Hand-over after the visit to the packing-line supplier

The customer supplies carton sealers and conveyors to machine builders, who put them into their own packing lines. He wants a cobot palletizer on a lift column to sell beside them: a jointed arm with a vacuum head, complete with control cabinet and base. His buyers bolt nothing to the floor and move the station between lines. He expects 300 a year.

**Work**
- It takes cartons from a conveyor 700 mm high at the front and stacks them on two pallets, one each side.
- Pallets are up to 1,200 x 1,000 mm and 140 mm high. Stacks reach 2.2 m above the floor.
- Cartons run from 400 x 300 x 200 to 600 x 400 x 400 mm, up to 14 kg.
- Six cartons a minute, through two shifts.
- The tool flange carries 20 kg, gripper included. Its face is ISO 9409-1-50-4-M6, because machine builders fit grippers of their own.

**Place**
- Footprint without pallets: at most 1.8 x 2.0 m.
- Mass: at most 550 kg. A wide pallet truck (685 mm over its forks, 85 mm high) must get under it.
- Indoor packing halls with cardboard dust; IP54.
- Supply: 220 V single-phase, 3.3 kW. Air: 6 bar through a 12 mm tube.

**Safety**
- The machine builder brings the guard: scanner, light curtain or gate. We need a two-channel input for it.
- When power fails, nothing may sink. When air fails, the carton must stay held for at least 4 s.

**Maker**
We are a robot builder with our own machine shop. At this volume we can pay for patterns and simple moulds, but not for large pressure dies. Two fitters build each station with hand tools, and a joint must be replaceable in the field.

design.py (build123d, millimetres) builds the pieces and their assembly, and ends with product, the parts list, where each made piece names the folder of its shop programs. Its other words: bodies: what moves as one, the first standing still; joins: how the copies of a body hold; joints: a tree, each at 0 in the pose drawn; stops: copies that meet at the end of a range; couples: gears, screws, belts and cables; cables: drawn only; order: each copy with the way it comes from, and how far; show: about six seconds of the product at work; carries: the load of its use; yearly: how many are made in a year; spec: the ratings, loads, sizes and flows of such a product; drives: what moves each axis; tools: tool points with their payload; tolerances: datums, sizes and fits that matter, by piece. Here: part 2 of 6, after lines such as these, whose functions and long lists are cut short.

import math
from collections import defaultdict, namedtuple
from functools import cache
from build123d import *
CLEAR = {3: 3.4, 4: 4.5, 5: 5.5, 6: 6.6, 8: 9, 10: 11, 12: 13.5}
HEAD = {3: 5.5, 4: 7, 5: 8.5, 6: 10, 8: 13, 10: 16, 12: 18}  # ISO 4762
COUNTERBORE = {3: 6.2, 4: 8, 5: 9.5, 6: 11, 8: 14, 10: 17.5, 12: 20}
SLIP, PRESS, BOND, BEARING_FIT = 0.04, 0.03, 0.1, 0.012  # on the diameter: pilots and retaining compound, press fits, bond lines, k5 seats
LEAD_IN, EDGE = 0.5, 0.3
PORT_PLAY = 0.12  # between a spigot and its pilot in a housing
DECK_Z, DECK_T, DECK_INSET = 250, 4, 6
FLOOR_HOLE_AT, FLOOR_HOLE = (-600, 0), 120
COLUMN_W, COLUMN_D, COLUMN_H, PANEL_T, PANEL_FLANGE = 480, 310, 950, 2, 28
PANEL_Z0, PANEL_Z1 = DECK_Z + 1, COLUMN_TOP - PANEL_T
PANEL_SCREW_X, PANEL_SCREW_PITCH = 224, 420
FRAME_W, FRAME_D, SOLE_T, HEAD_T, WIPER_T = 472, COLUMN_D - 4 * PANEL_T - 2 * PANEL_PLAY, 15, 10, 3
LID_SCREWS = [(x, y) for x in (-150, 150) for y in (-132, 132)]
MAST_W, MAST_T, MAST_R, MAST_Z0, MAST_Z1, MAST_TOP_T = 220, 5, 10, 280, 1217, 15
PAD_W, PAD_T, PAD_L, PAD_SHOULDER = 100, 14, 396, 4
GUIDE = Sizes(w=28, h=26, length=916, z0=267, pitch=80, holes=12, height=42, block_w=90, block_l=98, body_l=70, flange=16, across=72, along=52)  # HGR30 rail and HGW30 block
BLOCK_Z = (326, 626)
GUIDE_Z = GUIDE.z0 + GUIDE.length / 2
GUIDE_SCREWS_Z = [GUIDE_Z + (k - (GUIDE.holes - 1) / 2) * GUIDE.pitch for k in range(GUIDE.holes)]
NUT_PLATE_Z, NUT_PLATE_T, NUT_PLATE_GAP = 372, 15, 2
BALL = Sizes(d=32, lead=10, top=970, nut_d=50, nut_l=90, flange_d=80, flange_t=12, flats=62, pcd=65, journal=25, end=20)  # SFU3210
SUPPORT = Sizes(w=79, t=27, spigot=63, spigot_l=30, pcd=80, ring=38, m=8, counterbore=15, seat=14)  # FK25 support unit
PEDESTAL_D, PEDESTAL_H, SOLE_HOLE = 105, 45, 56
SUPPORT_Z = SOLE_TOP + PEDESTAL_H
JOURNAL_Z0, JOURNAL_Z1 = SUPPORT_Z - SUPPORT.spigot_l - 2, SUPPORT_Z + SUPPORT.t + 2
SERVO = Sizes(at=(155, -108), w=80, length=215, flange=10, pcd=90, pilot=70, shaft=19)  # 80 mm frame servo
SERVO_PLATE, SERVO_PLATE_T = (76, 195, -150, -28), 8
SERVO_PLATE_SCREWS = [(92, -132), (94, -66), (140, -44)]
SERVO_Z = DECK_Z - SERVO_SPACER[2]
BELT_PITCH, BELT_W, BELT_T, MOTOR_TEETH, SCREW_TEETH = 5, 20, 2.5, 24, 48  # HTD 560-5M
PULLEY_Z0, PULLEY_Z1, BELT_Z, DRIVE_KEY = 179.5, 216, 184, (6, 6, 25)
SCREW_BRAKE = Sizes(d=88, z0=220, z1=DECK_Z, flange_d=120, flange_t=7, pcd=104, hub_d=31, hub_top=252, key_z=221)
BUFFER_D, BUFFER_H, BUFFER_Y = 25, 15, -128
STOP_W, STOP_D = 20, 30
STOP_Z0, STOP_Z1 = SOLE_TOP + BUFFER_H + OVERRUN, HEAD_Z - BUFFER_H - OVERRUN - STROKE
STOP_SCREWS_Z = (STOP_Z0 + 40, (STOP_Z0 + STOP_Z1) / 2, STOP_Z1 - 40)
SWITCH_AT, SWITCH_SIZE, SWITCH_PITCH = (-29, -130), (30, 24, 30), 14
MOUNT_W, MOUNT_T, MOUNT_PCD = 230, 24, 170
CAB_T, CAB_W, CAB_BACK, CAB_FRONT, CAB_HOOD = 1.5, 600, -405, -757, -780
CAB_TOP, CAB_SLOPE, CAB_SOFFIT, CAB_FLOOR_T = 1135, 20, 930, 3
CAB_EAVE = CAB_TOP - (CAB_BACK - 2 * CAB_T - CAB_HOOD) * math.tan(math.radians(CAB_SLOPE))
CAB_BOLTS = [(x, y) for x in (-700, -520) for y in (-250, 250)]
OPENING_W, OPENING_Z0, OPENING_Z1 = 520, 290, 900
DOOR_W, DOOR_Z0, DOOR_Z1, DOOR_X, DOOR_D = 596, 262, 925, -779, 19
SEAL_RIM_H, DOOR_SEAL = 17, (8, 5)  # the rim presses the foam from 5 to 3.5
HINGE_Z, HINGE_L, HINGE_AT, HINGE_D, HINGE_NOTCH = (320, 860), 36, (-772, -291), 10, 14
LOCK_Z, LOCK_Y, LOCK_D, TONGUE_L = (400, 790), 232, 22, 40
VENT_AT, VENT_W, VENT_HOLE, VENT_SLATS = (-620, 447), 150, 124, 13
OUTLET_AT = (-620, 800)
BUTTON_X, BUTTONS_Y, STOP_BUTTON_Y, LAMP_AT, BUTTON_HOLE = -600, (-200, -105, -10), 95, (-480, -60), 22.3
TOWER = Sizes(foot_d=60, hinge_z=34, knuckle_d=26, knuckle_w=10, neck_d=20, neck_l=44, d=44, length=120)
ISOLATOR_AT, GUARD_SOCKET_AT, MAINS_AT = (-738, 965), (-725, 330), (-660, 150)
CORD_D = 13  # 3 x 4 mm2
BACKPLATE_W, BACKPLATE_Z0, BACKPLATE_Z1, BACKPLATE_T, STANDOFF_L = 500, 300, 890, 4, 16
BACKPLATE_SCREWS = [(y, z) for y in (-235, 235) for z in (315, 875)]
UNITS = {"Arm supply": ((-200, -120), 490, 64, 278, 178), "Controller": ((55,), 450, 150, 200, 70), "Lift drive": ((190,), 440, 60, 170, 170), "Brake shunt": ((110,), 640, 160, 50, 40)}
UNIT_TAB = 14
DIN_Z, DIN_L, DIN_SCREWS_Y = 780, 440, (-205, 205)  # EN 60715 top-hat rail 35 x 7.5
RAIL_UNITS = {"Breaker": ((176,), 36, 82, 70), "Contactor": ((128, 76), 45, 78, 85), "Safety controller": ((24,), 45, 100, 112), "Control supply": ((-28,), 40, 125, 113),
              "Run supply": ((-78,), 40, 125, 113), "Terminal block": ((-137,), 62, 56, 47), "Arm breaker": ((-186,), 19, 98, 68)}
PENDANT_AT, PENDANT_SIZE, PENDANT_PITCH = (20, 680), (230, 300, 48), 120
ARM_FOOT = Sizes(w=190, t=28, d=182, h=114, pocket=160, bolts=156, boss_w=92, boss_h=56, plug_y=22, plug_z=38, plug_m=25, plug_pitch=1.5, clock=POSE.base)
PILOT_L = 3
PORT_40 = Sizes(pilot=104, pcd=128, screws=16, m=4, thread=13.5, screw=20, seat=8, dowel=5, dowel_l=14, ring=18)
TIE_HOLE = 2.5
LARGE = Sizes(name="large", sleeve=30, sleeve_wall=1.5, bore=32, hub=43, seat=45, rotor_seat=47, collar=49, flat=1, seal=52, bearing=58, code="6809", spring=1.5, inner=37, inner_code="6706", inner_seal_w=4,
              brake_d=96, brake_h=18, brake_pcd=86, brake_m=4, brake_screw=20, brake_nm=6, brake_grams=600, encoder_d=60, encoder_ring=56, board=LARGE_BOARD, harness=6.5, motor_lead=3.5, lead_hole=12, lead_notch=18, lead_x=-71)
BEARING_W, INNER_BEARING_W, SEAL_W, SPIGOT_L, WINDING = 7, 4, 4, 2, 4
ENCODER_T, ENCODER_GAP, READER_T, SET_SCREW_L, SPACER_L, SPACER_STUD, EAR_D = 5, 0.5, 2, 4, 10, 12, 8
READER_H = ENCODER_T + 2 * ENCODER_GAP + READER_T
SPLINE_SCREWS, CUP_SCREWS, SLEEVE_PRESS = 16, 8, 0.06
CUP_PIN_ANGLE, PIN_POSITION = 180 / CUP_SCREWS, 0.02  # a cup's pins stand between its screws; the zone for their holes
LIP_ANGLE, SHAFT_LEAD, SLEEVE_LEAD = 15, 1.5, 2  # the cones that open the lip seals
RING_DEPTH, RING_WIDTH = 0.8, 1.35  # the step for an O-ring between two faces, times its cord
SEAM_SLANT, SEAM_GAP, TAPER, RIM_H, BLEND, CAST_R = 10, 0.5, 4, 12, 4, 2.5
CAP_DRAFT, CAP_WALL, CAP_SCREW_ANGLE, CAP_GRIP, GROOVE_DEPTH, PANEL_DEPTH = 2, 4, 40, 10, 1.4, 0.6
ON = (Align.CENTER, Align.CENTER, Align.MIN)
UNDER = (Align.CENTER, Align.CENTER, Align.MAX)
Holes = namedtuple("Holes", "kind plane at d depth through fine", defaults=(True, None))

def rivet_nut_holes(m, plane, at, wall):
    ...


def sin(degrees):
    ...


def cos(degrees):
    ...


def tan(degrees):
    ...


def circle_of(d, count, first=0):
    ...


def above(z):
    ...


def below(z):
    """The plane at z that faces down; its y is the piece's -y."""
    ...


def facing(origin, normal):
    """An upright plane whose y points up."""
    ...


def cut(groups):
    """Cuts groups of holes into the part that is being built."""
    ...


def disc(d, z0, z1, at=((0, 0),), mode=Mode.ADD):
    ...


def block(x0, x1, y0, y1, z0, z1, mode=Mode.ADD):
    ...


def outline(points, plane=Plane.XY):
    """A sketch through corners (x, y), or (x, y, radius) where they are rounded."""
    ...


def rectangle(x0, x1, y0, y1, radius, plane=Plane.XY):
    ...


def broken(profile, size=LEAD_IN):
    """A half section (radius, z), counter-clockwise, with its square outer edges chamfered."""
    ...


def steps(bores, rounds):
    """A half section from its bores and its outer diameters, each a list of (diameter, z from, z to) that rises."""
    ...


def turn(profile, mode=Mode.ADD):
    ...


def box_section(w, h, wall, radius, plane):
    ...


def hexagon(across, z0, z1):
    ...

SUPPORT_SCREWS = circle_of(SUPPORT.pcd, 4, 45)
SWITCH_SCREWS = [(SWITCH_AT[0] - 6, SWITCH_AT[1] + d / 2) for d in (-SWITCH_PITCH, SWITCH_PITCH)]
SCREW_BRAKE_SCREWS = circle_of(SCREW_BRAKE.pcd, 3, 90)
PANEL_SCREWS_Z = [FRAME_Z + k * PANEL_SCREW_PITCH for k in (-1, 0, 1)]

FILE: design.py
def channel(depth, width, t):
    """The section of a sheet bent to a U with an inner radius of one thickness: its back on x = 0, its legs toward -x."""
    y = width / 2
    return outline([(-depth, -y), (0, -y, 2 * t), (0, y, 2 * t), (-depth, y), (-depth, y - t), (-t, y - t, t), (-t, t - y, t), (-depth, t - y)])


@cache
def make_end_panel():
    width = COLUMN_D - 2 * PANEL_T
    with BuildPart() as panel:
        extrude(channel(PANEL_FLANGE, width, PANEL_T), PANEL_Z1 - PANEL_Z0)
        cut([Holes("drill", facing((PANEL_SCREW_X - COLUMN_W / 2, -width / 2, -PANEL_Z0), (0, -1, 0)), [(0, z) for z in PANEL_SCREWS_Z], CLEAR[6], width)])
    return panel.part


def mast_cover(width, depth, t, play):
    with BuildPart() as cover:
        with BuildSketch():
            RectangleRounded(width, depth, 3)
            RectangleRounded(MAST_W + 2 * play, MAST_W + 2 * play, MAST_R + play, mode=Mode.SUBTRACT)
            with Locations(*LID_SCREWS):
                Circle(CLEAR[5] / 2, mode=Mode.SUBTRACT)
        extrude(amount=t)
    return cover.part


@cache
def make_column_lid():
    with BuildPart() as lid:
        add(mast_cover(COLUMN_W, COLUMN_D, PANEL_T, 4))
        chamfer(lid.edges().group_by(Axis.Z)[-1].filter_by(lambda edge: not edge.is_closed), EDGE)
    return lid.part


@cache
def make_wiper():
    return mast_cover(FRAME_W, FRAME_D, WIPER_T, -0.3)  # its edge presses on the mast


MAST_HOLES = rivet_nut_holes(8, facing((0, -MAST_W / 2, -MAST_Z0), (0, -1, 0)), [(0, z) for z in STOP_SCREWS_Z], MAST_T)


@cache
def make_mast():
    with BuildPart() as mast:
        extrude(box_section(MAST_W, MAST_W, MAST_T, MAST_R, Plane.XY), MAST_Z1 - MAST_Z0)
        cut(MAST_HOLES)
    return mast.part


BLOCK_SCREWS = [(x * GUIDE.along / 2, y * GUIDE.across / 2) for x in (-1, 1) for y in (-1, 1)]
PAD_HOLES = [Holes("tap", above(PAD_T), [(z - MAST_Z0 + x, y) for z in BLOCK_Z for x, y in BLOCK_SCREWS], 8, PAD_T)]


@cache
def make_block_pad():
    """Both blocks lie against its shoulder."""
    with BuildPart() as pad:
        block(0, PAD_L, -PAD_W / 2, PAD_W / 2, 0, PAD_T)
        block(0, PAD_L, GUIDE.block_w / 2, PAD_W / 2, PAD_T, PAD_T + PAD_SHOULDER)
        cut(PAD_HOLES)
    return pad.part


BALL_NUT_SCREWS = [(side * BALL.pcd / 2 * sin(a), side * BALL.pcd / 2 * cos(a)) for side in (-1, 1) for a in (-45, 0, 45)]
NUT_PLATE_HOLES = [Holes("tap", above(NUT_PLATE_T), BALL_NUT_SCREWS, 8, NUT_PLATE_T)]


@cache
def make_nut_plate():
    """It is cut under the raw tube's size, with a notch for the tube's seam, and is welded into one corner on a squaring mandrel; the block pads are then faced square to it."""
    wall, side = MAST_W / 2 - MAST_T, MAST_W / 2 - MAST_T - NUT_PLATE_GAP
    with BuildPart() as plate:
        extrude(rectangle(-wall, side, -wall, side, 20), NUT_PLATE_T)
        extrude(rectangle(-15, 15, side - 4, side + 4, 3), NUT_PLATE_T, mode=Mode.SUBTRACT)
        disc(BALL.nut_d + 3, 0, NUT_PLATE_T, mode=Mode.SUBTRACT)  # the nut is lined up with its screw before it is tightened
        cut(NUT_PLATE_HOLES)
    return plate.part


MOUNT_SCREWS = circle_of(MOUNT_PCD, 4)
MAST_TOP_HOLES = [Holes("tap", above(MAST_TOP_T), MOUNT_SCREWS, 12, MAST_TOP_T)]


@cache
def make_mast_top():
    with BuildPart() as top:
        extrude(rectangle(-MAST_W / 2, MAST_W / 2, -MAST_W / 2, MAST_W / 2, MAST_R), MAST_TOP_T)
        cut(MAST_TOP_HOLES)
    return top.part


STOP_SEAT = 20
STOP_HOLES = [Holes(kind, above(STOP_D), [(z - STOP_Z0, 0) for z in STOP_SCREWS_Z], d, depth, kind == "drill") for kind, d, depth in (("drill", CLEAR[8], STOP_D), ("flat", COUNTERBORE[8], STOP_D - STOP_SEAT))]


@cache
def make_stop_bar():
    """It meets the buffers; the limit switches sense its ends across 4 mm."""
    with BuildPart() as bar:
        block(0, STOP_Z1 - STOP_Z0, -STOP_W / 2, STOP_W / 2, 0, STOP_D)
        cut(STOP_HOLES)
    return bar.part


@cache
def make_buffer():
    with BuildPart() as buffer:
        turn([(0, -9), (4, -9), (4, 0), (BUFFER_D / 2, 0), (BUFFER_D / 2, BUFFER_H - 2), (BUFFER_D / 2 - 2, BUFFER_H), (0, BUFFER_H)])
    return buffer.part


@cache
def make_limit_switch():
    w, d, high = SWITCH_SIZE
    with BuildPart() as switch:
        extrude(rectangle(-w / 2, w / 2, -d / 2, d / 2, 2), high)
        disc(CLEAR[4], 0, high, [(x - SWITCH_AT[0], y - SWITCH_AT[1]) for x, y in SWITCH_SCREWS], Mode.SUBTRACT)
    return switch.part


def guide_section(play):
    """The rail's section, standing on z = 0 with its length along x."""
    w, h = GUIDE.w / 2 + play, GUIDE.h + play
    half = [(w, 0), (w, 7), (w - 4, 11), (w - 4, 15), (w, 19), (w, h - 3), (w - 3, h)]
    return outline(half + [(-y, z) for y, z in half[::-1]], Plane.YZ)


GUIDE_SEAT = 14


@cache
def make_guide_rail():
    at = [(z - GUIDE_Z, 0) for z in GUIDE_SCREWS_Z]
    with BuildPart() as rail:
        extrude(guide_section(0), GUIDE.length / 2, both=True)
        chamfer([edge for end in rail.faces().filter_by(Axis.X) for edge in end.edges()], 1)
        disc(CLEAR[8], 0, GUIDE.h, at, Mode.SUBTRACT)
        disc(COUNTERBORE[8], GUIDE_SEAT, GUIDE.h, at, Mode.SUBTRACT)
    return rail.part


@cache
def make_guide_block():
    with BuildPart() as carriage:
        block(-GUIDE.block_l / 2, GUIDE.block_l / 2, -27, 27, 6, GUIDE.height - 1)
        block(-GUIDE.body_l / 2, GUIDE.body_l / 2, -GUIDE.block_w / 2, GUIDE.block_w / 2, GUIDE.height - GUIDE.flange, GUIDE.height)
        extrude(guide_section(0.04), GUIDE.block_l, both=True, mode=Mode.SUBTRACT)
        disc(CLEAR[8], 0, GUIDE.height, BLOCK_SCREWS, Mode.SUBTRACT)
    return carriage.part


def keyways(d, *heights):
    w, h, length = DRIVE_KEY
    for z in heights:
        block(d / 2 - 3.5, d / 2 + 1, -w / 2, w / 2, z, z + length, Mode.SUBTRACT)


SHAFT_END_HOLES = [Holes("tap", below(PULLEY_Z0 + 0.5), [(0, 0)], 6, 16, False)]


@cache
def make_ball_screw():
    """Its end is keyed to the brake and, under that, to the pulley."""
    end, shoulder = PULLEY_Z0 + 0.5, SCREW_BRAKE.hub_top
    with BuildPart() as screw:
        turn(broken(steps([(0, end, BALL.top)], [(BALL.end, end, shoulder), (BALL.journal, shoulder, JOURNAL_Z1), (BALL.d, JOURNAL_Z1, BALL.top)]), 1))
        keyways(BALL.end, BELT_Z, SCREW_BRAKE.key_z)
        cut(SHAFT_END_HOLES)
    return screw.part


def keyed_bore(d, z0, z1):
    disc(d, z0, z1, mode=Mode.SUBTRACT)
    block(0, d / 2 + 2.8, -DRIVE_KEY[0] / 2, DRIVE_KEY[0] / 2, z0, z1, Mode.SUBTRACT)


@cache
def make_screw_brake_body():
    """It holds the ball screw itself, above the belt, so the mast stays up if the belt fails or is taken off."""
    b = SCREW_BRAKE
    with BuildPart() as brake:
        turn(steps([(b.hub_d + 0.2, b.z0, b.z1 - 9.1), (b.d - 17, b.z1 - 9.1, b.z1 - 5.9), (b.hub_d + 0.2, b.z1 - 5.9, b.z1)], [(b.d, b.z0, b.z1 - b.flange_t), (b.flange_d, b.z1 - b.flange_t, b.z1)]))
        disc(CLEAR[6], b.z0, b.z1, SCREW_BRAKE_SCREWS, Mode.SUBTRACT)
    return brake.part


@cache
def make_screw_brake_hub():
    b = SCREW_BRAKE
    with BuildPart() as hub:
        disc(b.hub_d, PULLEY_Z1, b.hub_top)
        disc(b.d - 18, b.z1 - 9, b.z1 - 6)
        keyed_bore(BALL.end, PULLEY_Z1, b.hub_top)
    return hub.part


@cache
def make_ball_nut():
    with BuildPart() as nut:
        turn(steps([(BALL.d + 0.1, -BALL.flange_t, BALL.nut_l - BALL.flange_t)], [(BALL.flange_d, -BALL.flange_t, 0), (BALL.nut_d, 0, BALL.nut_l - BALL.flange_t)]))
        block(-BALL.flats / 2, BALL.flats / 2, -BALL.flange_d, BALL.flange_d, -BALL.nut_l, BALL.nut_l, Mode.INTERSECT)
        disc(CLEAR[8], -BALL.flange_t, 0, BALL_NUT_SCREWS, Mode.SUBTRACT)
    return nut.part


def race(d, z0, z1, depth, play=0.0):
    """The half section of the border between a bearing's rings: a vee where the balls or rollers run."""
    z = (z0 + z1) / 2
    return [(d / 2 + play, z0), (d / 2 + play, z - abs(depth)), (d / 2 + play + depth, z), (d / 2 + play, z + abs(depth)), (d / 2 + play, z1)]


@cache
def make_support_housing():
    with BuildPart() as housing:
        extrude(rectangle(-SUPPORT.w / 2, SUPPORT.w / 2, -SUPPORT.w / 2, SUPPORT.w / 2, 6), SUPPORT.t)
        disc(SUPPORT.spigot, -SUPPORT.spigot_l, 0)
        turn([(0, -SUPPORT.spigot_l)] + race(SUPPORT.ring, -SUPPORT.spigot_l, SUPPORT.t, 5, 0.03) + [(0, SUPPORT.t)], Mode.SUBTRACT)
        disc(CLEAR[SUPPORT.m], 0, SUPPORT.t, SUPPORT_SCREWS, Mode.SUBTRACT)
        disc(SUPPORT.counterbore, SUPPORT.seat, SUPPORT.t, SUPPORT_SCREWS, Mode.SUBTRACT)
    return housing.part


@cache
def make_support_ring():
    z0, z1 = JOURNAL_Z0 - SUPPORT_Z, JOURNAL_Z1 - SUPPORT_Z
    with BuildPart() as ring:
        turn(broken([(BALL.journal / 2, z0)] + race(SUPPORT.ring, z0, z1, 5) + [(BALL.journal / 2, z1)]))
    return ring.part


PEDESTAL_PROFILE = broken(steps([(SUPPORT.spigot + SLIP, 0, PEDESTAL_H)], [(PEDESTAL_D, 0, PEDESTAL_H)]))
PEDESTAL_HOLES = [Holes("drill", above(PEDESTAL_H), SUPPORT_SCREWS, CLEAR[SUPPORT.m], PEDESTAL_H)]


@cache
def make_pedestal():
    with BuildPart() as pedestal:
        turn(PEDESTAL_PROFILE)
        cut(PEDESTAL_HOLES)
    return pedestal.part


SERVO_SCREWS = circle_of(SERVO.pcd, 4, 45)
SERVO_PLATE_HOLES = [Holes("tap", above(SERVO_PLATE_T), [(SERVO.at[0] + x, SERVO.at[1] + y) for x, y in SERVO_SCREWS], 6, SERVO_PLATE_T)]


@cache
def make_servo_plate():
    """Its slots tension the belt."""
    with BuildPart() as plate:
        extrude(rectangle(*SERVO_PLATE, 5), SERVO_PLATE_T)
        disc(SERVO.pilot + 0.4, 0, SERVO_PLATE_T, [SERVO.at], Mode.SUBTRACT)
        with BuildSketch():
            with Locations(*SERVO_PLATE_SCREWS):
                SlotCenterToCenter(6, CLEAR[8], rotation=math.degrees(math.atan2(SERVO.at[1], SERVO.at[0])))
        extrude(amount=SERVO_PLATE_T, mode=Mode.SUBTRACT)
        cut(SERVO_PLATE_HOLES)
    return plate.part


@cache
def make_servo_case():
    w = SERVO.w / 2
    with BuildPart() as case:
        extrude(rectangle(-w, w, -w, w, 5, above(SERVO_Z)), SERVO.length)
        disc(15, SERVO_Z + SERVO.flange, SERVO_Z + SERVO.length, SERVO_SCREWS, Mode.SUBTRACT)
        for x, y in SERVO_SCREWS:
            block(x, 2 * x, y - math.copysign(7.5, y), 2 * y, SERVO_Z + SERVO.flange, SERVO_Z + SERVO.length, Mode.SUBTRACT)
            block(x - math.copysign(7.5, x), 2 * x, y, 2 * y, SERVO_Z + SERVO.flange, SERVO_Z + SERVO.length, Mode.SUBTRACT)
        disc(SERVO.pilot, SERVO_Z - 3, SERVO_Z)
        disc(CLEAR[6], SERVO_Z, SERVO_Z + SERVO.flange, SERVO_SCREWS, Mode.SUBTRACT)
        turn(steps([(0, SERVO_Z - 3, SERVO_Z + 120.1)], [(25.06, SERVO_Z - 3, SERVO_Z + 19.9), (40.06, SERVO_Z + 19.9, SERVO_Z + 120.1)]), Mode.SUBTRACT)
    return case.part


@cache
def make_servo_shaft():
    with BuildPart() as shaft:
        turn(steps([(0, PULLEY_Z0 + 0.5, SERVO_Z + 120)], [(SERVO.shaft, PULLEY_Z0 + 0.5, PULLEY_Z1), (25, PULLEY_Z1, SERVO_Z + 20), (40, SERVO_Z + 20, SERVO_Z + 120)]))
        keyways(SERVO.shaft, BELT_Z)
        cut(SHAFT_END_HOLES)
    return shaft.part


def pulley_d(teeth):
    """Over the teeth of an HTD 5M pulley."""
    return teeth * BELT_PITCH / math.pi - 1.14


@cache
def make_pulley(teeth, bore):
    """Only the small pulley has flanges, so that the belt slides onto the large one."""
    d = pulley_d(teeth)
    with BuildPart() as pulley:
        with BuildSketch(above(BELT_Z - 1)):
            Circle(d / 2)
            with PolarLocations(d / 2 - 0.6, teeth):
                Circle(1.5, mode=Mode.SUBTRACT)
        extrude(amount=BELT_W + 2)
        if teeth == MOTOR_TEETH:
            disc(d + 6, BELT_Z - 2.5, BELT_Z - 1)
            disc(d + 6, BELT_Z + BELT_W + 1, BELT_Z + BELT_W + 2.5)
        disc(31, PULLEY_Z0, PULLEY_Z1)
        keyed_bore(bore, PULLEY_Z0, PULLEY_Z1)
    return pulley.part


@cache
def make_drive_key():
    w, h, length = DRIVE_KEY
    with BuildPart() as key:
        block(0, h, -w / 2, w / 2, 0, length)
    return key.part


def two_circles(r0, r1, distance, plane=Plane.XY):
    """A sketch round a circle on the origin and a smaller one at x = -distance."""
    lean = math.degrees(math.asin((r0 - r1) / distance))
    a, b = (-r0 * sin(lean), r0 * cos(lean)), (-distance - r1 * sin(lean), r1 * cos(lean))
    with BuildSketch(plane) as sketch:
        with BuildLine():
            ThreePointArc((a[0], -a[1]), (r0, 0), a)
            Line(a, b)
            ThreePointArc(b, (-distance - r1, 0), (b[0], -b[1]))
            Line((b[0], -b[1]), (a[0], -a[1]))
        make_face()
    return sketch.sketch


@cache
def make_belt():
    r0, r1, distance = pulley_d(SCREW_TEETH) / 2 + 0.02, pulley_d(MOTOR_TEETH) / 2 + 0.02, math.hypot(*SERVO.at)
    with BuildPart() as belt:
        extrude(two_circles(r0 + BELT_T, r1 + BELT_T, distance), BELT_W)
        extrude(two_circles(r0, r1, distance), BELT_W, mode=Mode.SUBTRACT)
    return belt.part


ARM_BOLTS = [(x * ARM_FOOT.bolts / 2, y * ARM_FOOT.bolts / 2) for x in (-1, 1) for y in (-1, 1)]
ARM_DOWELS, ARM_PIN = [(58, -84), (-58, 84)], (8, 24, 15)  # a round pin and a diamond pin; their diameter, length and depth in the plate
MOUNT_SEAT = 11
MOUNT_HOLES = [Holes("drill", above(MOUNT_T), MOUNT_SCREWS, CLEAR[12], MOUNT_T), Holes("flat", above(MOUNT_T), MOUNT_SCREWS, COUNTERBORE[12], MOUNT_T - MOUNT_SEAT, False),
               Holes("tap", above(MOUNT_T), ARM_BOLTS, 12, MOUNT_T), Holes("ream", above(MOUNT_T), ARM_DOWELS, 8 - PRESS, MOUNT_T)]


@cache
def make_mount_plate():
    with BuildPart() as plate:
        extrude(rectangle(-MOUNT_W / 2, MOUNT_W / 2, -MOUNT_W / 2, MOUNT_W / 2, 4), MOUNT_T)
        chamfer(plate.faces().filter_by(Plane.XY).edges(), EDGE)
        cut(MOUNT_HOLES)
    return plate.part


# ================================================================ cabinet

SLOPE = Plane((CAB_BACK - 2 * CAB_T, 0, CAB_TOP), (cos(CAB_SLOPE), 0, sin(CAB_SLOPE)), (-sin(CAB_SLOPE), 0, cos(CAB_SLOPE)))
PANEL_SPOTS = [((x - SLOPE.origin.X) / cos(CAB_SLOPE), y) for x, y in [*((BUTTON_X, y) for y in BUTTONS_Y), (BUTTON_X, STOP_BUTTON_Y), LAMP_AT]]
STANDOFF_HOLE, GLAND_HOLE = 8.7, 20.3
CAB_SIDE = [(CAB_BACK - 2 * CAB_T, CAB_TOP), (CAB_HOOD, CAB_EAVE, 2 * CAB_T), (CAB_HOOD, CAB_SOFFIT, 2 * CAB_T), (CAB_FRONT, CAB_SOFFIT), (CAB_FRONT, DECK_Z)]


def skin_edges(builder, *planes):
    """The cut edges of a bent sheet's outside: of its flats on these planes, and of the bends between them."""
    flats = [face for face in builder.faces().filter_by(GeomType.PLANE) if any(face.is_coplanar(plane) for plane in planes)]
    bends = [face for face in builder.faces().filter_by(GeomType.CYLINDER) if sum(edge in flat.edges() for edge in face.edges() for flat in flats) == 2]
    edges = [edge for face in flats + bends for edge in face.edges()]
    return [edge for edge in edges if edges.count(edge) == 1]


@cache
def make_cabinet_shell():
    """Both sides and the back in one sheet."""
    near, back, far = facing((0, -CAB_W / 2, 0), (0, -1, 0)), facing((CAB_BACK, 0, 0), (1, 0, 0)), facing((0, CAB_W / 2, 0), (0, 1, 0))
    with BuildPart() as shell:
        extrude(Pos(CAB_BACK, 0, DECK_Z) * channel(CAB_BACK - CAB_HOOD, CAB_W, CAB_T), CAB_TOP - DECK_Z)
        extrude(outline(CAB_SIDE + [(CAB_BACK + 1, DECK_Z), (CAB_BACK + 1, CAB_TOP)], Plane.XZ), CAB_W, both=True, mode=Mode.INTERSECT)
        chamfer(skin_edges(shell, near, back, far), EDGE)
        chamfer(shell.edges().filter_by(Axis.Y).group_by(Axis.Z)[-1].sort_by(SortBy.LENGTH)[-2:].sort_by(Axis.X)[0], EDGE)
        for wall, (x, z) in ((near, VENT_AT), (far, (-OUTLET_AT[0], OUTLET_AT[1]))):
            with Locations(wall.location * Pos(x, z)):
                Box(VENT_HOLE, VENT_HOLE, CAB_T, align=UNDER, mode=Mode.SUBTRACT)
        cut([Holes("drill", far, [(-ISOLATOR_AT[0], ISOLATOR_AT[1])], BUTTON_HOLE, CAB_T), Holes("drill", far, [(-GUARD_SOCKET_AT[0], GUARD_SOCKET_AT[1])], GLAND_HOLE, CAB_T),
             Holes("drill", back, BACKPLATE_SCREWS, STANDOFF_HOLE, CAB_T)])
    return shell.part


@cache
def make_cabinet_top():
    """The sloping desk, with the hood over the door."""
    t, (x, z) = CAB_T, CAB_SIDE[0]
    inner_eave = CAB_EAVE + t * tan(CAB_SLOPE) - t / cos(CAB_SLOPE)
    section = CAB_SIDE[:4] + [(CAB_FRONT, CAB_SOFFIT + t), (CAB_HOOD + t, CAB_SOFFIT + t, t), (CAB_HOOD + t, inner_eave, t), (x + t * sin(CAB_SLOPE), z - t * cos(CAB_SLOPE))]
    with BuildPart() as top:
        extrude(outline(section, Plane.XZ), CAB_W / 2 - t, both=True)
        chamfer(skin_edges(top, SLOPE, facing((CAB_HOOD, 0, 0), (-1, 0, 0)), below(CAB_SOFFIT)), EDGE)
        cut([Holes("drill", SLOPE, PANEL_SPOTS, BUTTON_HOLE, t)])
    return top.part


@cache
def make_cabinet_floor():
    x0, x1, y = CAB_FRONT + CAB_T, CAB_BACK - CAB_T, CAB_W / 2 - CAB_T
    with BuildPart() as floor:
        extrude(outline([(x0, -y), (x1, -y, 4), (x1, y, 4), (x0, y)]), CAB_FLOOR_T)
        disc(CLEAR[8], 0, CAB_FLOOR_T, CAB_BOLTS, Mode.SUBTRACT)
        disc(FLOOR_HOLE + 3, 0, CAB_FLOOR_T, [FLOOR_HOLE_AT], Mode.SUBTRACT)
        disc(GLAND_HOLE, 0, CAB_FLOOR_T, [MAINS_AT], Mode.SUBTRACT)
    return floor.part


# The door, its frame and their hardware are drawn on the wall: x along the cabinet's y, y up, z into the cabinet
HINGE_X, HINGE_DEPTH = HINGE_AT[1], HINGE_AT[0] - DOOR_X
FRAME_LEAF_SCREWS = [(HINGE_X + 8, z + d) for z in HINGE_Z for d in (-9, 9)]
DOOR_LEAF_SCREWS = [(HINGE_X + 20, z + d) for z in HINGE_Z for d in (-9, 9)]
PENDANT_SCREWS = [(PENDANT_AT[0], PENDANT_AT[1] + d / 2) for d in (-PENDANT_PITCH, PENDANT_PITCH)]
FRAME_DEPTH = CAB_FRONT - DOOR_X


@cache
def make_door_frame():
    with BuildPart() as frame:
        block(CAB_T - CAB_W / 2, CAB_W / 2 - CAB_T, DECK_Z, CAB_SOFFIT + CAB_T, 0, CAB_T)
        extrude(rectangle(-OPENING_W / 2, OPENING_W / 2, OPENING_Z0, OPENING_Z1, 6), CAB_T, mode=Mode.SUBTRACT)
        disc(CLEAR[4], 0, CAB_T, FRAME_LEAF_SCREWS, Mode.SUBTRACT)
    return frame.part


SEAL_Z, SEAL_RIM_W, SEAL_RIM_L = (OPENING_Z0 + OPENING_Z1) / 2, OPENING_W + 2 * CAB_T, (OPENING_Z1 - OPENING_Z0) / 2 + CAB_T


@cache
def make_seal_rim():
    """Two of them stand round the door's opening."""
    with BuildPart() as rim:
        extrude(channel(SEAL_RIM_L, SEAL_RIM_W, CAB_T), SEAL_RIM_H)
    return rim.part


@cache
def make_door_seal():
    (w, t), x, y = DOOR_SEAL, (SEAL_RIM_W - CAB_T) / 2, SEAL_RIM_L - CAB_T / 2
    with BuildPart() as seal:
        extrude(rectangle(-x - w / 2, x + w / 2, -y - w / 2, y + w / 2, w), t)
        extrude(rectangle(w / 2 - x, x - w / 2, w / 2 - y, y - w / 2, 1), t, mode=Mode.SUBTRACT)
    return seal.part

@cache
def make_door():
    """A tray with four flanges; the hinges stand in notches of the near one, deep enough for it to swing right round."""
    t, x, y, high = CAB_T, DOOR_W / 2, (DOOR_Z0 + DOOR_Z1) / 2, (DOOR_Z1 - DOOR_Z0) / 2
    tray = lambda w: [(-w, DOOR_D), (-w, 0, 2 * t), (w, 0, 2 * t), (w, DOOR_D), (w - t, DOOR_D), (w - t, t, t), (t - w, t, t), (t - w, DOOR_D)]
    with BuildPart() as door:
        extrude(outline(tray(x), Plane.XZ.offset(-y)), high - 3 * t, both=True)
        extrude(outline([(y + p[0], *p[1:]) for p in tray(high)], Plane.YZ), x - 3 * t, both=True)
        for z in HINGE_Z:
            block(-x, HINGE_NOTCH - x, z - HINGE_L / 2 - 1, z + HINGE_L / 2 + 1, 0, DOOR_D, Mode.SUBTRACT)
        flanges = [facing((side * x, y, 0), (side, 0, 0)) for side in (-1, 1)] + [facing((0, y + side * high, 0), (0, side, 0)) for side in (-1, 1)]
        chamfer(skin_edges(door, below(0), *flanges), EDGE)
        disc(BUTTON_HOLE, 0, t, [(LOCK_Y, z) for z in LOCK_Z], Mode.SUBTRACT)
        disc(CLEAR[4], 0, t, DOOR_LEAF_SCREWS + PENDANT_SCREWS, Mode.SUBTRACT)
    return door.part


# A hinge stands along z on its pin; x points into the cabinet and y along the door
FRAME_LEAF_HOLES = [Holes("tap", facing((FRAME_DEPTH - HINGE_DEPTH, 8, 0), (1, 0, 0)), [(0, -9), (0, 9)], 4, 6, False)]
DOOR_LEAF_HOLES = [Holes("tap", facing((CAB_T - HINGE_DEPTH, 20, 0), (-1, 0, 0)), [(0, -9), (0, 9)], 4, 8)]


@cache
def make_frame_leaf():
    reach, r = FRAME_DEPTH - HINGE_DEPTH, HINGE_D / 2
    with BuildPart() as leaf:
        disc(HINGE_D, -HINGE_L / 2, HINGE_L / 2)
        block(0, reach, -r, r, -HINGE_L / 2, HINGE_L / 2)
        block(reach - 8, reach, r, 13, -HINGE_L / 2, HINGE_L / 2)
        block(-r, r + 1, -r, r, -6, 6, Mode.SUBTRACT)
        disc(4, -6, 6)
        cut(FRAME_LEAF_HOLES)
    return leaf.part


@cache
def make_door_leaf():
    face, r = CAB_T - HINGE_DEPTH, HINGE_D / 2
    with BuildPart() as leaf:
        disc(HINGE_D, -5.9, 5.9)
        block(face, 2, 0, 14, -5.9, 5.9)
        block(face, face + 8, 14, 26, -HINGE_L / 2 + 3, HINGE_L / 2 - 3)
        disc(4.06, -6, 6, mode=Mode.SUBTRACT)
        cut(DOOR_LEAF_HOLES)
    return leaf.part


@cache
def make_lock_barrel():
    with BuildPart() as barrel:
        turn(steps([(12.06, -18, -1), (16.06, -1, 4)], [(LOCK_D, -18, 0), (28, 0, 4)]))
    return barrel.part


TONGUE_Z, TONGUE_T, TONGUE_RAMP = -FRAME_DEPTH - CAB_T, 3, 2.2
SPINDLE_HOLES = [Holes("tap", below(TONGUE_Z - TONGUE_T + 0.2), [(0, 0)], 5, 9, False)]


@cache
def make_lock_spindle():
    with BuildPart() as spindle:
        turn(steps([(0, TONGUE_Z, 1)], [(16, TONGUE_Z, -18.05), (12, -18.05, -0.95), (16, -0.95, 1)]))
        block(-4, 4, -4, 4, 1, 4)
        block(-4, 4, -4, 4, TONGUE_Z - TONGUE_T + 0.2, TONGUE_Z)
        cut(SPINDLE_HOLES)
    return spindle.part


@cache
def make_lock_tongue():
    """A quarter turn brings it behind the door frame; its ramps draw the door onto the seal."""
    with BuildPart() as tongue:
        extrude(rectangle(-9, TONGUE_L, -9, 9, 4), TONGUE_T)
        for side in (-1, 1):
            extrude(outline([(side * 2, TONGUE_T), (side * 9, TONGUE_T), (side * 9, TONGUE_T - TONGUE_RAMP)], Plane.YZ.offset(12)), TONGUE_L, mode=Mode.SUBTRACT)
        block(-4.05, 4.05, -4.05, 4.05, 0, TONGUE_T, Mode.SUBTRACT)
    return tongue.part


@cache
def make_vent(depth):
    """A louvred filter frame whose two sprung barbs catch behind the wall; the deep one holds the fan."""
    w, hole, pitch = VENT_W / 2, VENT_HOLE / 2 - 0.2, (VENT_W - 16) / VENT_SLATS
    with BuildPart() as vent:
        extrude(rectangle(-w, w, -w, w, 4), 8)
        block(-hole + 4, hole - 4, -hole + 4, hole - 4, -depth, 0)
        for x, y in ((hole, 0), (-hole, 0)):
            block(x, x - math.copysign(4, x), -15, 15, -CAB_T, 0)
        disc(112, -depth, 2, mode=Mode.SUBTRACT)
        for k in range(VENT_SLATS):
            y = (k - VENT_SLATS // 2) * pitch
            extrude(outline([(y - 4, 8), (y + 1, 8), (y + 5, 2), (y, 2)], Plane.YZ), w - 6, both=True, mode=Mode.SUBTRACT)
        for side in (-1, 1):
            barb = [(side * y, z) for y, z in ((hole - 1.5, 0), (hole, 0), (hole, -CAB_T), (hole + 0.8, -CAB_T), (hole + 0.8, -CAB_T - 0.5), (hole - 0.5, -9), (hole - 1.5, -9))]
            extrude(outline(barb, Plane.YZ), 15, both=True)
        if depth > 30:
            disc(45, -depth, 24 - depth)
            block(-57, 57, -3, 3, -depth, 4 - depth)
    return vent.part


KNUCKLE = facing((0, 0, TOWER.hinge_z), (1, 0, 0))


@cache
def make_panel_unit(kind):
    """Units for a 22.3 mm panel hole, EN 60947-5-1."""
    head = {"button": [(14.5, 0), (14.5, 8), (12, 10), (11, 8.5), (0, 9)], "stop": [(17, 0), (17, 10), (11, 14), (11, 19), (20, 20), (20, 27), (14, 32), (0, 33)],
            "lamp": [(TOWER.foot_d / 2, 0), (TOWER.foot_d / 2, 5), (13, 12), (11, 20), (0, 20)], "isolator": [(32, 0), (32, 6), (22, 8), (22, 16), (0, 16)]}[kind]
    with BuildPart() as unit:
        turn([(0, -45), (10, -45), (10, -14), (11, -14), (11, 0)] + head)
        if kind == "isolator":
            block(-5, 5, -21, 21, 16, 32)
        if kind == "lamp":
            with Locations(KNUCKLE):
                Cylinder(TOWER.knuckle_d / 2, 2 * TOWER.knuckle_w)
                Box(TOWER.knuckle_d - 12, TOWER.hinge_z - 18, 2 * TOWER.knuckle_w, align=(Align.CENTER, Align.MAX, Align.CENTER))
                Cylinder(TOWER.knuckle_d / 2 + 0.5, TOWER.knuckle_w, mode=Mode.SUBTRACT)
                Cylinder(3, TOWER.knuckle_w)
    return unit.part


@cache
def make_signal_tower():
    """Three lenses on a neck, folded down along the desk; it turns about z, in the fork of its foot."""
    t, along = TOWER, Plane.YZ
    with BuildPart() as tower:
        Cylinder(t.knuckle_d / 2, t.knuckle_w)
        Box(t.knuckle_d, t.neck_d - 6, t.knuckle_w, align=(Align.MIN, Align.CENTER, Align.CENTER))
        with Locations(along.offset(t.knuckle_d / 2 + 3)):
            Cylinder(t.neck_d / 2, t.neck_l - t.knuckle_d / 2 - 3, align=ON)
        with Locations(along.offset(t.neck_l)):
            Cylinder(t.d / 2, t.length, align=ON)
        fillet(tower.edges().group_by(Axis.X)[-1], 6)
        with Locations(*[along.offset(t.neck_l + k * t.length / 4) for k in (1, 2, 3)]):
            Torus(t.d / 2, 0.8, mode=Mode.SUBTRACT)
        Cylinder(3.03, t.knuckle_w, mode=Mode.SUBTRACT)
    return tower.part


@cache
def make_mains_gland():
    with BuildPart() as gland:
        turn(steps([(CORD_D + 0.2, -10, 24)], [(20, -10, 0), (22, 0, 24)]))
        hexagon(24, 0, 5)
        disc(CORD_D + 0.2, 0, 5, mode=Mode.SUBTRACT)
    return gland.part


@cache
def make_guard_socket():
    """IEC 61076-2-101, M12, A-coded."""
    with BuildPart() as socket:
        disc(20, -12, 0)
        hexagon(24, 0, 4)
        disc(15, 4, 14)
        turn(steps([(8.2, 5, 14)], [(11, 5, 14)]), Mode.SUBTRACT)
    return socket.part


PENDANT_HOLES = [Holes("tap", below(0), [(0, -PENDANT_PITCH / 2), (0, PENDANT_PITCH / 2)], 4, 10, False)]


@cache
def make_pendant():
    """The teach pendant in its holder: touch screen, stop button, and the enabling switch in its far side"""
    w, h, t = PENDANT_SIZE
    with BuildPart() as pendant:
        extrude(rectangle(-w / 2, w / 2, -h / 2, h / 2, 35), t)
        fillet(pendant.edges().group_by(Axis.Z)[-1], 12)
        block(-w / 2 + 28, w / 2 - 28, -h / 2 + 28, h / 2 - 68, t - 2, t, Mode.SUBTRACT)
        disc(32, t, t + 18, [(w / 2 - 50, h / 2 - 38)])
        extrude(rectangle(-35, 35, 10, 28, 4, Plane.YZ.offset(-w / 2)), -5)
        cut(PENDANT_HOLES)
    return pendant.part


def unit_screws(name):
    ys, z, w, h, depth = UNITS[name]
    return [(y, z + side * (h + UNIT_TAB) / 2) for y in ys for side in (-1, 1)]


EARTH_AT = (225, 700)
BACKPLATE_TAPS = [at for name in UNITS for at in unit_screws(name)] + [(y, DIN_Z) for y in DIN_SCREWS_Y] + [EARTH_AT]
BACKPLATE_HOLES = [Holes("tap", above(BACKPLATE_T), BACKPLATE_TAPS, 4, BACKPLATE_T)]


@cache
def make_backplate():
    with BuildPart() as plate:
        extrude(rectangle(-BACKPLATE_W / 2, BACKPLATE_W / 2, BACKPLATE_Z0, BACKPLATE_Z1, 4), BACKPLATE_T)
        disc(CLEAR[6], 0, BACKPLATE_T, BACKPLATE_SCREWS, Mode.SUBTRACT)
        cut(BACKPLATE_HOLES)
    return plate.part


@cache
def make_unit(name):
    ys, z, w, h, depth = UNITS[name]
    with BuildPart() as unit:
        block(-w / 2, w / 2, -h / 2, h / 2, 0, depth)
        block(-15, 15, -h / 2 - UNIT_TAB, h / 2 + UNIT_TAB, 0, 2)
        for k in range(-2, 3):
            block(k * w / 7 - 2, k * w / 7 + 2, -h / 2 + 8, 0, depth - 3, depth, Mode.SUBTRACT)
        disc(CLEAR[4], 0, 2, [(0, at[1] - z) for at in unit_screws(name)[:2]], Mode.SUBTRACT)
    return unit.part


@cache
def make_din_rail():
    half = [(13.5, 0), (13.5, 6.5), (17.5, 6.5), (17.5, 7.5), (12.5, 7.5), (12.5, 1)]
    with BuildPart() as rail:
        extrude(outline(half + [(-y, z) for y, z in half[::-1]], Plane.YZ), DIN_L / 2, both=True)
        disc(CLEAR[4], 0, 1, [(y, 0) for y in DIN_SCREWS_Y], Mode.SUBTRACT)
    return rail.part


@cache
def make_rail_unit(name):
    """Its sprung foot snaps over the rail's two lips."""
    ys, w, h, depth = RAIL_UNITS[name]
    with BuildPart() as unit:
        block(-w / 2, w / 2, -h / 2, h / 2, 7.5, 7.5 + 0.7 * depth)
        block(-w / 2, w / 2, -h / 4, h / 4, 7.5, 7.5 + depth)
        for side in (-1, 1):
            hook = [(side * y, z) for y, z in ((17.5, 7.5), (17.5, 6.5), (16.9, 6.5), (17.9, 3), (19, 3), (19, 7.5))]
            extrude(outline(hook, Plane.YZ), w / 2, both=True)
    return unit.part


# ================================================================ arm: drives


def port_screws(port):
    return circle_of(port.pcd, port.screws, 180 / port.screws)


def port_holes(port, plane):
    """The tapped circle and the dowel hole of a face that a drive or a fitting is screwed to."""
    return [Holes("tap", plane, port_screws(port), port.m, port.thread, False), Holes("ream", plane, [(0, port.pcd / 2)], port.dowel + SLIP / 2, port.dowel + 2, False)]


def spline_circle(s):
    return circle_of(s.pcd, SPLINE_SCREWS)


def spline_screws(s, long):
    """Of the sixteen screws round the circular spline, twelve long ones hold the housing and four short ones the drive itself."""
    return [at for k, at in enumerate(spline_circle(s)) if (k % 4 != 0) == long]


def flutes(s, z0, z1):
    """Cuts the ways by which the output flange's screws and their key pass the closed drive; the smallest drive is slim enough without."""
    if s.flute:
        with BuildSketch(above(z0)) as ways:
            with PolarLocations((s.port.pcd - s.flute) / 2, s.port.screws, 180 / s.port.screws):
                SlotOverall(2 * s.flute, s.flute, align=(Align.MIN, Align.CENTER))
        extrude(ways.sketch, z1 - z0, mode=Mode.SUBTRACT)


def ring_step(s):
    """Diameter and depth of the steps for the O-rings on both faces of the circular spline."""
    return s.pilot + 2 * RING_WIDTH * s.ring_cord, RING_DEPTH * s.ring_cord


def cup_screws(s):
    return circle_of(s.boss_pcd, CUP_SCREWS)


def cup_pins(s):
    """Two diamond pins key the cup and the bearing's inner ring to the output flange; their registers centre them."""
    return circle_of(s.pin_pcd, 2, CUP_PIN_ANGLE)


def cup_pin(s):
    """Its diameter and length, and the length of its shank in the flange."""
    return s.pin, s.pin_l, s.pin_l - (s.cup_z + s.boss_t - 1 - s.ring_z)


def brake_screws(rear):
    return circle_of(rear.brake_pcd, 3, 60)


def spacer_spots(rear):
    return circle_of(rear.brake_pcd, 3)


def seal_groove(s):
    """Root diameter and both flanks of the groove in the output flange's rim, under the screws' heads."""
    return s.skirt - 1.7 * s.cord, s.port.seat / 2 - 0.7 * s.cord, s.port.seat / 2 + 0.7 * s.cord


def flange_profile(s):
    rear, lip = s.rear, 1.5 - PILOT_L
    return broken(steps([(rear.sleeve - 2 * rear.sleeve_wall, -PILOT_L, lip), (rear.sleeve - SLEEVE_PRESS, lip, s.ring_z), (s.ring_d + SLIP, s.ring_z, s.flange_t)],
                        [(s.port.pilot - PORT_PLAY, -PILOT_L, 0), (s.skirt - 0.5, 0, s.flange_t)]), 0.4)


def output_flange_holes(s):
    """The heads of the screws that hold it to its link are sunk where the bearing turns over them."""
    port, top, recess = s.port, above(s.flange_t), above(s.ring_z)
    sunk = [Holes("flat", top, port_screws(port), COUNTERBORE[port.m], s.flange_t - port.seat, False)] * (port.seat < s.flange_t)
    return sunk + [Holes("drill", top, port_screws(port), CLEAR[port.m], s.flange_t), Holes("ream", top, [(0, port.pcd / 2)], port.dowel - PRESS, s.flange_t),
                   Holes("tap", recess, cup_screws(s), s.boss_m, s.ring_z + PILOT_L), Holes("ream", recess, cup_pins(s), s.pin - PRESS, s.ring_z + PILOT_L)]


def flange_tolerances(s):
    """The holes for the cup's pins are placed from the register of the bearing's inner ring."""
    register = [(s.ring_d + SLIP) / 2, 0, s.ring_z + s.recess / 2]
    return {"general": "ISO 2768-mK", "datums": [[0, (s.ring_d + s.boss_d) / 4, s.ring_z], register],
            "features": [{"at": [x, y, s.ring_z / 2], "size": "H7", "position": PIN_POSITION} for x, y in cup_pins(s)]}


@cache
def make_output_flange(s):
    root, z0, z1 = seal_groove(s)
    with BuildPart() as flange:
        turn(flange_profile(s))
        turn(steps([(root, z0, z1)], [(s.skirt, z0, z1)]), Mode.SUBTRACT)
        cut(output_flange_holes(s))
    return flange.part


@cache
def make_seam_seal(s):
    with BuildPart() as seal:
        Torus((seal_groove(s)[0] + s.cord) / 2, s.cord / 2)
    return seal.part


def sleeve_span(s):
    return 1.5 - PILOT_L, s.sleeve_z1


@cache
def make_cable_sleeve(s):
    """It is pressed into the output flange and runs in a bearing at its far end, where it carries the absolute encoder's ring; it keeps the harness off the rotor."""
    (z0, z1), bore, r = sleeve_span(s), s.rear.sleeve / 2 - s.rear.sleeve_wall, (s.rear.sleeve - BEARING_FIT) / 2
    with BuildPart() as sleeve:
        turn([(bore, z0), (r - EDGE, z0), (r, z0 + EDGE), (r, z1 - SLEEVE_LEAD), (r - SLEEVE_LEAD * tan(LIP_ANGLE), z1), (bore, z1)])
    return sleeve.part


@cache
def make_sleeve_bush(rear):
    """It keeps the harness off the sleeve's edge."""
    # Its slit, by which it goes over the leads once their plugs are through, is left out
    bore = rear.sleeve - 2 * rear.sleeve_wall
    with BuildPart() as bush:
        turn(broken(steps([(bore - 1.6, -5, 1)], [(bore - BOND, -5, 0), (rear.sleeve, 0, 1)]), EDGE))
    return bush.part


def outer_ring_holes(s):
    return [Holes("tap", above(s.spline_z0), spline_circle(s), s.m, 2 * s.m + 5, False)]


@cache
def make_output_outer_ring(s):
    z0, z1, (d, deep) = s.flange_t + 1, s.cup_z, ring_step(s)
    seat = [(d / 2, s.spline_z0), (d / 2, s.spline_z0 - deep), (s.pilot / 2, s.spline_z0 - deep), (s.pilot / 2, z1)]
    with BuildPart() as ring:
        turn([(s.outer / 2, z0), (s.outer / 2, s.spline_z0)] + seat + race(s.ring_d, z0, z1, s.ring_w / 6, 0.03)[::-1])
        flutes(s, z0, s.spline_z0)
        cut(outer_ring_holes(s))
    return ring.part


@cache
def make_output_inner_ring(s):
    bore, rim = s.rear.sleeve / 2 + 0.5, s.cup_z + 1.5
    with BuildPart() as ring:
        turn([(bore, s.ring_z), (s.ring_d / 2 - EDGE, s.ring_z), (s.ring_d / 2, s.ring_z + EDGE)] + race(s.ring_d, s.flange_t + 1, s.cup_z, s.ring_w / 6)[1:-1] + [(s.ring_d / 2, rim), (s.boss_d / 2 + 0.02, rim), (s.boss_d / 2 + 0.02, s.cup_z), (bore, s.cup_z)])
        disc(CLEAR[s.boss_m], s.ring_z, s.cup_z, cup_screws(s), Mode.SUBTRACT)
        disc(s.pin + SLIP / 2, s.ring_z, s.cup_z, cup_pins(s), Mode.SUBTRACT)
    return ring.part


@cache
def make_flexspline(s):
    top, bore = s.cup_z + s.boss_t, s.rear.sleeve + 1
    with BuildPart() as cup:
        turn(steps([(bore, s.cup_z, top), (s.cup_d - 2 * s.cup_wall, top, s.spline_z1)], [(s.boss_d, s.cup_z, top - s.cup_wall), (s.cup_d, top - s.cup_wall, s.spline_z1)]))
        disc(CLEAR[s.boss_m], s.cup_z, top, cup_screws(s), Mode.SUBTRACT)
        disc(s.pin + SLIP / 2, s.cup_z, top, cup_pins(s), Mode.SUBTRACT)
    return cup.part


@cache
def make_circular_spline(s):
    z0, z1 = s.spline_z0 - s.spigot_l, s.spline_z1 + s.spigot_l
    with BuildPart() as spline:
        turn(broken(steps([(s.cup_d + 0.2, z0, z1)], [(s.pilot - SLIP, z0, s.spline_z0), (s.outer, s.spline_z0, s.spline_z1), (s.pilot - SLIP, s.spline_z1, z1)]), EDGE))
        flutes(s, s.spline_z0, s.spline_z1)
        disc(CLEAR[s.m], s.spline_z0, s.spline_z1, spline_circle(s), Mode.SUBTRACT)
    return spline.part


def flatted_bore(rear, z0, z1):
    """The bore of a hub that the rotor shaft drives by its flat."""
    with BuildSketch(above(z0)) as bore:
        Circle(rear.hub / 2)
        with Locations((rear.hub - rear.flat + 0.03, 0)):
            Rectangle(rear.hub, rear.hub, mode=Mode.SUBTRACT)
    extrude(bore.sketch, z1 - z0, mode=Mode.SUBTRACT)
    r = rear.hub / 2
    turn([(0, z0), (r + EDGE, z0), (r, z0 + EDGE), (0, z0 + EDGE)], Mode.SUBTRACT)
    turn([(0, z1), (r + EDGE, z1), (r, z1 - EDGE), (0, z1 - EDGE)], Mode.SUBTRACT)


@cache
def make_wave_generator(s):
    """The oval cam in its thin bearing, drawn round."""
    with BuildPart() as cam:
        disc(s.cup_d - 2 * s.cup_wall - 0.2, s.spline_z0, s.spline_z1 - 0.5)
        turn(steps([(0.74 * s.cup_d, s.spline_z0, s.spline_z0 + 2)], [(0.9 * s.cup_d, s.spline_z0, s.spline_z0 + 2)]), Mode.SUBTRACT)
        disc(s.rear.hub + 7, s.spline_z0, s.hub_z)
        flatted_bore(s.rear, s.spline_z0, s.hub_z)
    return cam.part


def carrier_profile(s):
    seat = s.rear_z + BEARING_W + s.rear.spring
    return broken(steps([(s.pilot, s.carrier_z, s.mouth_z + EDGE), (s.stator_d - SLIP, s.mouth_z + EDGE, s.stator_z1 - WINDING), (s.stator_d - 2, s.stator_z1 - WINDING, s.stator_z1 + 1),
                         (s.rear.bearing + SLIP / 2, s.stator_z1 + 1, seat), (s.rear.bearing - 4, seat, s.brake_z)],
                        [(s.outer, s.carrier_z, s.web_z0), (s.carrier_d - PORT_PLAY, s.web_z0, s.web_z1), (s.carrier_d - 1, s.web_z1, s.brake_z)]), EDGE)


def carrier_holes(s):
    flange = above(s.web_z0)
    return [Holes("drill", flange, spline_circle(s), CLEAR[s.m], s.carrier_t), Holes("flat", flange, spline_screws(s, False), HEAD[s.m] + 0.4, s.m + 0.5, False),
            Holes("tap", above(s.brake_z), brake_screws(s.rear), s.rear.brake_m, s.rear.brake_m + 4, False),
            Holes("drill", facing((-s.carrier_d / 2, 0, s.stator_z1 + 0.5 - s.rear.lead_hole / 2), (-1, 0, 0)), [(0, 0)], s.rear.lead_hole, (s.carrier_d - s.stator_d) / 2 + 2)]


@cache
def make_motor_carrier(s):
    with BuildPart() as carrier:
        turn(carrier_profile(s))
        flutes(s, s.carrier_z, s.web_z0)
        cut(carrier_holes(s))
    return carrier.part


def shield_profile(s):
    rear, top, (d, deep) = s.rear, s.front_z + BEARING_W, ring_step(s)
    return broken(steps([(d, s.spline_z1, s.spline_z1 + deep), (s.pilot, s.spline_z1 + deep, s.shield_z),
                         (rear.seal - PRESS, s.shield_z, s.front_z - 1), (rear.seal - 1, s.front_z - 1, s.front_z), (rear.bearing + SLIP / 2, s.front_z, top)],
                        [(s.outer, s.spline_z1, s.carrier_z), (s.pilot - SLIP, s.carrier_z, s.mouth_z), (rear.bearing + 6, s.mouth_z, top)]), EDGE)


def shield_holes(s):
    return [Holes("drill", above(s.carrier_z), spline_circle(s), CLEAR[s.m], s.shield_t)]


@cache
def make_bearing_shield(s):
    """All sixteen screws clamp its rim between circular spline and motor carrier; no spigot reaches the floor of its recess."""
    with BuildPart() as shield:
        turn(shield_profile(s))
        flutes(s, s.spline_z1, s.carrier_z)
        cut(shield_holes(s))
    return shield.part


def shaft_rounds(s):
    """Wave generator, seal and front bearing, rotor, collar, rear bearing, brake and encoder."""
    rear, collar = s.rear, s.stator_z1 - WINDING
    return [(rear.hub - SLIP, s.spline_z0, s.hub_z), (rear.seat + BEARING_FIT, s.hub_z, s.front_z + BEARING_W), (rear.rotor_seat - BOND, s.front_z + BEARING_W, collar),
            (rear.collar, collar, s.rear_z), (rear.seat + BEARING_FIT, s.rear_z, s.brake_z + 3), (rear.hub - SLIP, s.brake_z + 3, s.shaft_z1)]


def shaft_profile(s):
    """Its bore holds the sleeve's seal at the reducer's end, and the sleeve's bearing at the encoder's."""
    rear, seal, bearing = s.rear, s.spline_z0 + s.rear.inner_seal_w, s.shaft_z1 - INNER_BEARING_W
    bores = [(rear.inner - 2 * PRESS, s.spline_z0, seal), (rear.bore, seal, bearing - 1), (rear.inner - 2, bearing - 1, bearing), (rear.inner + SLIP / 2, bearing, s.shaft_z1)]
    profile, r = steps(bores, shaft_rounds(s)), (rear.seat + BEARING_FIT) / 2
    if rear is LARGE:  # the small shaft's shoulder is too low for a cone, and its seal goes on over a thimble
        k = profile.index((r, s.hub_z))
        profile[k:k + 1] = [(r - SHAFT_LEAD * tan(LIP_ANGLE), s.hub_z), (r, s.shield_z)]
    return broken(profile, EDGE)


def shaft_flats(s):
    return [(z0, z1) for d, z0, z1 in shaft_rounds(s) if d == s.rear.hub - SLIP]


@cache
def make_rotor_shaft(s):
    with BuildPart() as shaft:
        turn(shaft_profile(s))
        for z0, z1 in shaft_flats(s):
            block(s.rear.hub / 2 - s.rear.flat, s.rear.hub, -s.rear.hub, s.rear.hub, z0, z1, Mode.SUBTRACT)
    return shaft.part


@cache
def make_stator(s):
    """The stack between its two end windings."""
    z0, z1, bore = s.stator_z0 + WINDING, s.stator_z1 - WINDING, s.rotor_d + 1
    with BuildPart() as stator:
        turn(broken(steps([(bore + 3, s.stator_z0, z0), (bore, z0, z1), (bore + 3, z1, s.stator_z1)], [(s.stator_d - 4, s.stator_z0, z0), (s.stator_d, z0, z1), (s.stator_d - 4, z1, s.stator_z1)]), EDGE))
    return stator.part


@cache
def make_rotor(s):
    z0, z1 = s.stator_z0 + WINDING, s.stator_z1 - WINDING
    with BuildPart() as rotor:
        turn(broken(steps([(s.rear.rotor_seat, z0, z1)], [(s.rotor_d, z0, z1)]), EDGE))
    return rotor.part


@cache
def make_bearing_ring(bore, outside, width, outer):
    """A ring of a thin ball bearing."""
    border = race(bore + min(3.8, (outside - bore) / 2 - 0.4), 0, width, -0.5, 0.15 * outer)
    r, edge = (outside / 2, -EDGE) if outer else (bore / 2, EDGE)
    with BuildPart() as ring:
        turn([(r, EDGE), (r + edge, 0)] + border + [(r + edge, width), (r, width - EDGE)])
    return ring.part


def brake_holes(rear):
    return [Holes("tap", above(rear.brake_h), spacer_spots(rear), 3, 6, False)]


@cache
def make_brake_body(rear):
    """Magnet, springs, armature and friction plate."""
    with BuildPart() as brake:
        turn(steps([(rear.hub + 5.2, -1.5, 3.9), (rear.brake_pcd - 9, 3.9, 6.1), (rear.hub + 5.2, 6.1, rear.brake_h)], [(rear.bearing - 4 - SLIP, -1.5, 0), (rear.brake_d, 0, rear.brake_h)]))
        disc(CLEAR[rear.brake_m], 0, rear.brake_h, brake_screws(rear), Mode.SUBTRACT)
        disc(HEAD[rear.brake_m] + 0.5, rear.brake_h - rear.brake_m - 0.3, rear.brake_h, brake_screws(rear), Mode.SUBTRACT)
        cut(brake_holes(rear))
    return brake.part


@cache
def make_brake_disc(rear):
    """Its hub lies between the shaft's shoulder and the motor encoder's ring."""
    with BuildPart() as rotor:
        disc(rear.hub + 5, 3, rear.brake_h + ENCODER_GAP)
        disc(rear.brake_pcd - 10, 4, 6)
        flatted_bore(rear, 3, rear.brake_h + ENCODER_GAP)
    return rotor.part


def encoder_ring_holes(rear, bore):
    return [Holes("tap", facing((rear.encoder_ring / 2, 0, ENCODER_T / 2), (1, 0, 0)), [(0, 0)], 3, (rear.encoder_ring - bore) / 2 + 0.3)]


@cache
def make_encoder_ring(rear, bore):
    """A hub with a magnetic track on its face; a set screw holds it, so that it comes off again."""
    with BuildPart() as ring:
        turn(broken(steps([(bore, 0, ENCODER_T)], [(rear.encoder_ring, 0, ENCODER_T)]), EDGE))
        cut(encoder_ring_holes(rear, bore))
    return ring.part


@cache
def make_encoder_head(rear):
    """A plate on three feet, which reads the motor's ring under it and the output's ring over it."""
    with BuildPart() as head:
        with BuildSketch(above(READER_H)):
            Circle(rear.encoder_d / 2)
            with PolarLocations(rear.brake_pcd / 4, 3):
                SlotCenterToCenter(rear.brake_pcd / 2, EAR_D)
            Circle(rear.hub / 2, mode=Mode.SUBTRACT)
        extrude(amount=-READER_T)
        disc(EAR_D - 1, 0, READER_H, spacer_spots(rear))
        disc(CLEAR[3], 0, READER_H, spacer_spots(rear), Mode.SUBTRACT)
    return head.part


@cache
def make_drive_board(rear):
    b = rear.board
    (x, width), y = b.notch, b.sockets["branch"][1]
    with BuildPart() as board:
        with BuildSketch():
            Circle(b.d / 2)
            Circle(b.hole / 2, mode=Mode.SUBTRACT)
            with Locations((x, y)):
                SlotOverall(b.d, width, align=(Align.MIN, Align.CENTER), mode=Mode.SUBTRACT)
        extrude(amount=b.t)
        disc(CLEAR[3], 0, b.t, spacer_spots(rear), Mode.SUBTRACT)
        disc(TIE_HOLE, 0, b.t, b.ties, Mode.SUBTRACT)
    return board.part


# ================================================================ arm: housings and caps
# A housing stands on its seam, with z toward its cap and x along its branch; it swells toward -x.


def egg(skin, inset, z):
    return two_circles(skin.d / 2 - inset, skin.d / 2 - TAPER - inset, skin.bulge + TAPER, above(z))


def slant(z):
    """The plane of a cap's seam, which cuts the axis at z."""
    return Plane((0, 0, z), (cos(SEAM_SLANT), 0, sin(SEAM_SLANT)), (-sin(SEAM_SLANT), 0, cos(SEAM_SLANT)))


def branch_face(h):
    return Plane((h.branch_l, 0, h.axis), (0, 0, -1), (1, 0, 0))


def cap_screws(skin):
    near, far = skin.d / 2 - skin.screw_inset, skin.d / 2 - TAPER - skin.screw_inset
    return [at for side in (-1, 1) for at in ((near * cos(CAP_SCREW_ANGLE), side * near * sin(CAP_SCREW_ANGLE)), (-skin.bulge - TAPER - far * cos(CAP_SCREW_ANGLE), side * far * sin(CAP_SCREW_ANGLE)))]


def swelling(skin, inset, z):
    """The shallow cone under the step where the housing swells."""
    r, run = skin.d / 2 - TAPER - inset, skin.bulge + 3
    with Locations((-skin.bulge - TAPER, 0, z)):
        Cone(r - run, r, run / 5, align=UNDER)


@cache
def housing_skin(h, extra):
    """The outside, as one solid that runs past its three faces by extra."""
    skin = h.skin
    with BuildPart() as body:
        disc(skin.d, -extra, skin.step)
        extrude(egg(skin, 0, skin.step), h.seam + skin.d / 2 * tan(SEAM_SLANT) + extra + 1 - skin.step)
        swelling(skin, 0, skin.step)
        with Locations(branch_face(h).offset(extra)):
            Cylinder(h.branch_d / 2, h.branch_l + extra, align=UNDER)
        fillet([e for e in body.edges() if e.geom_type == GeomType.BSPLINE and e.center().X > 0], BLEND)
    return body.part


def edges_on(builder, *planes):
    return [e for e in builder.edges() if any(all(abs(plane.to_local_coords(e @ k).Z) < 0.001 for k in (0, 0.3, 0.7)) for plane in planes)]


def web_ring(h):
    """The bore that the drive passes, up to the web."""
    return h.drive.outer + 2


def housing_mouth(h):
    """The narrowest bore of the mouth."""
    return PORT_40.pilot if not h.drive else web_ring(h) if h.rim_bore else h.drive.skirt
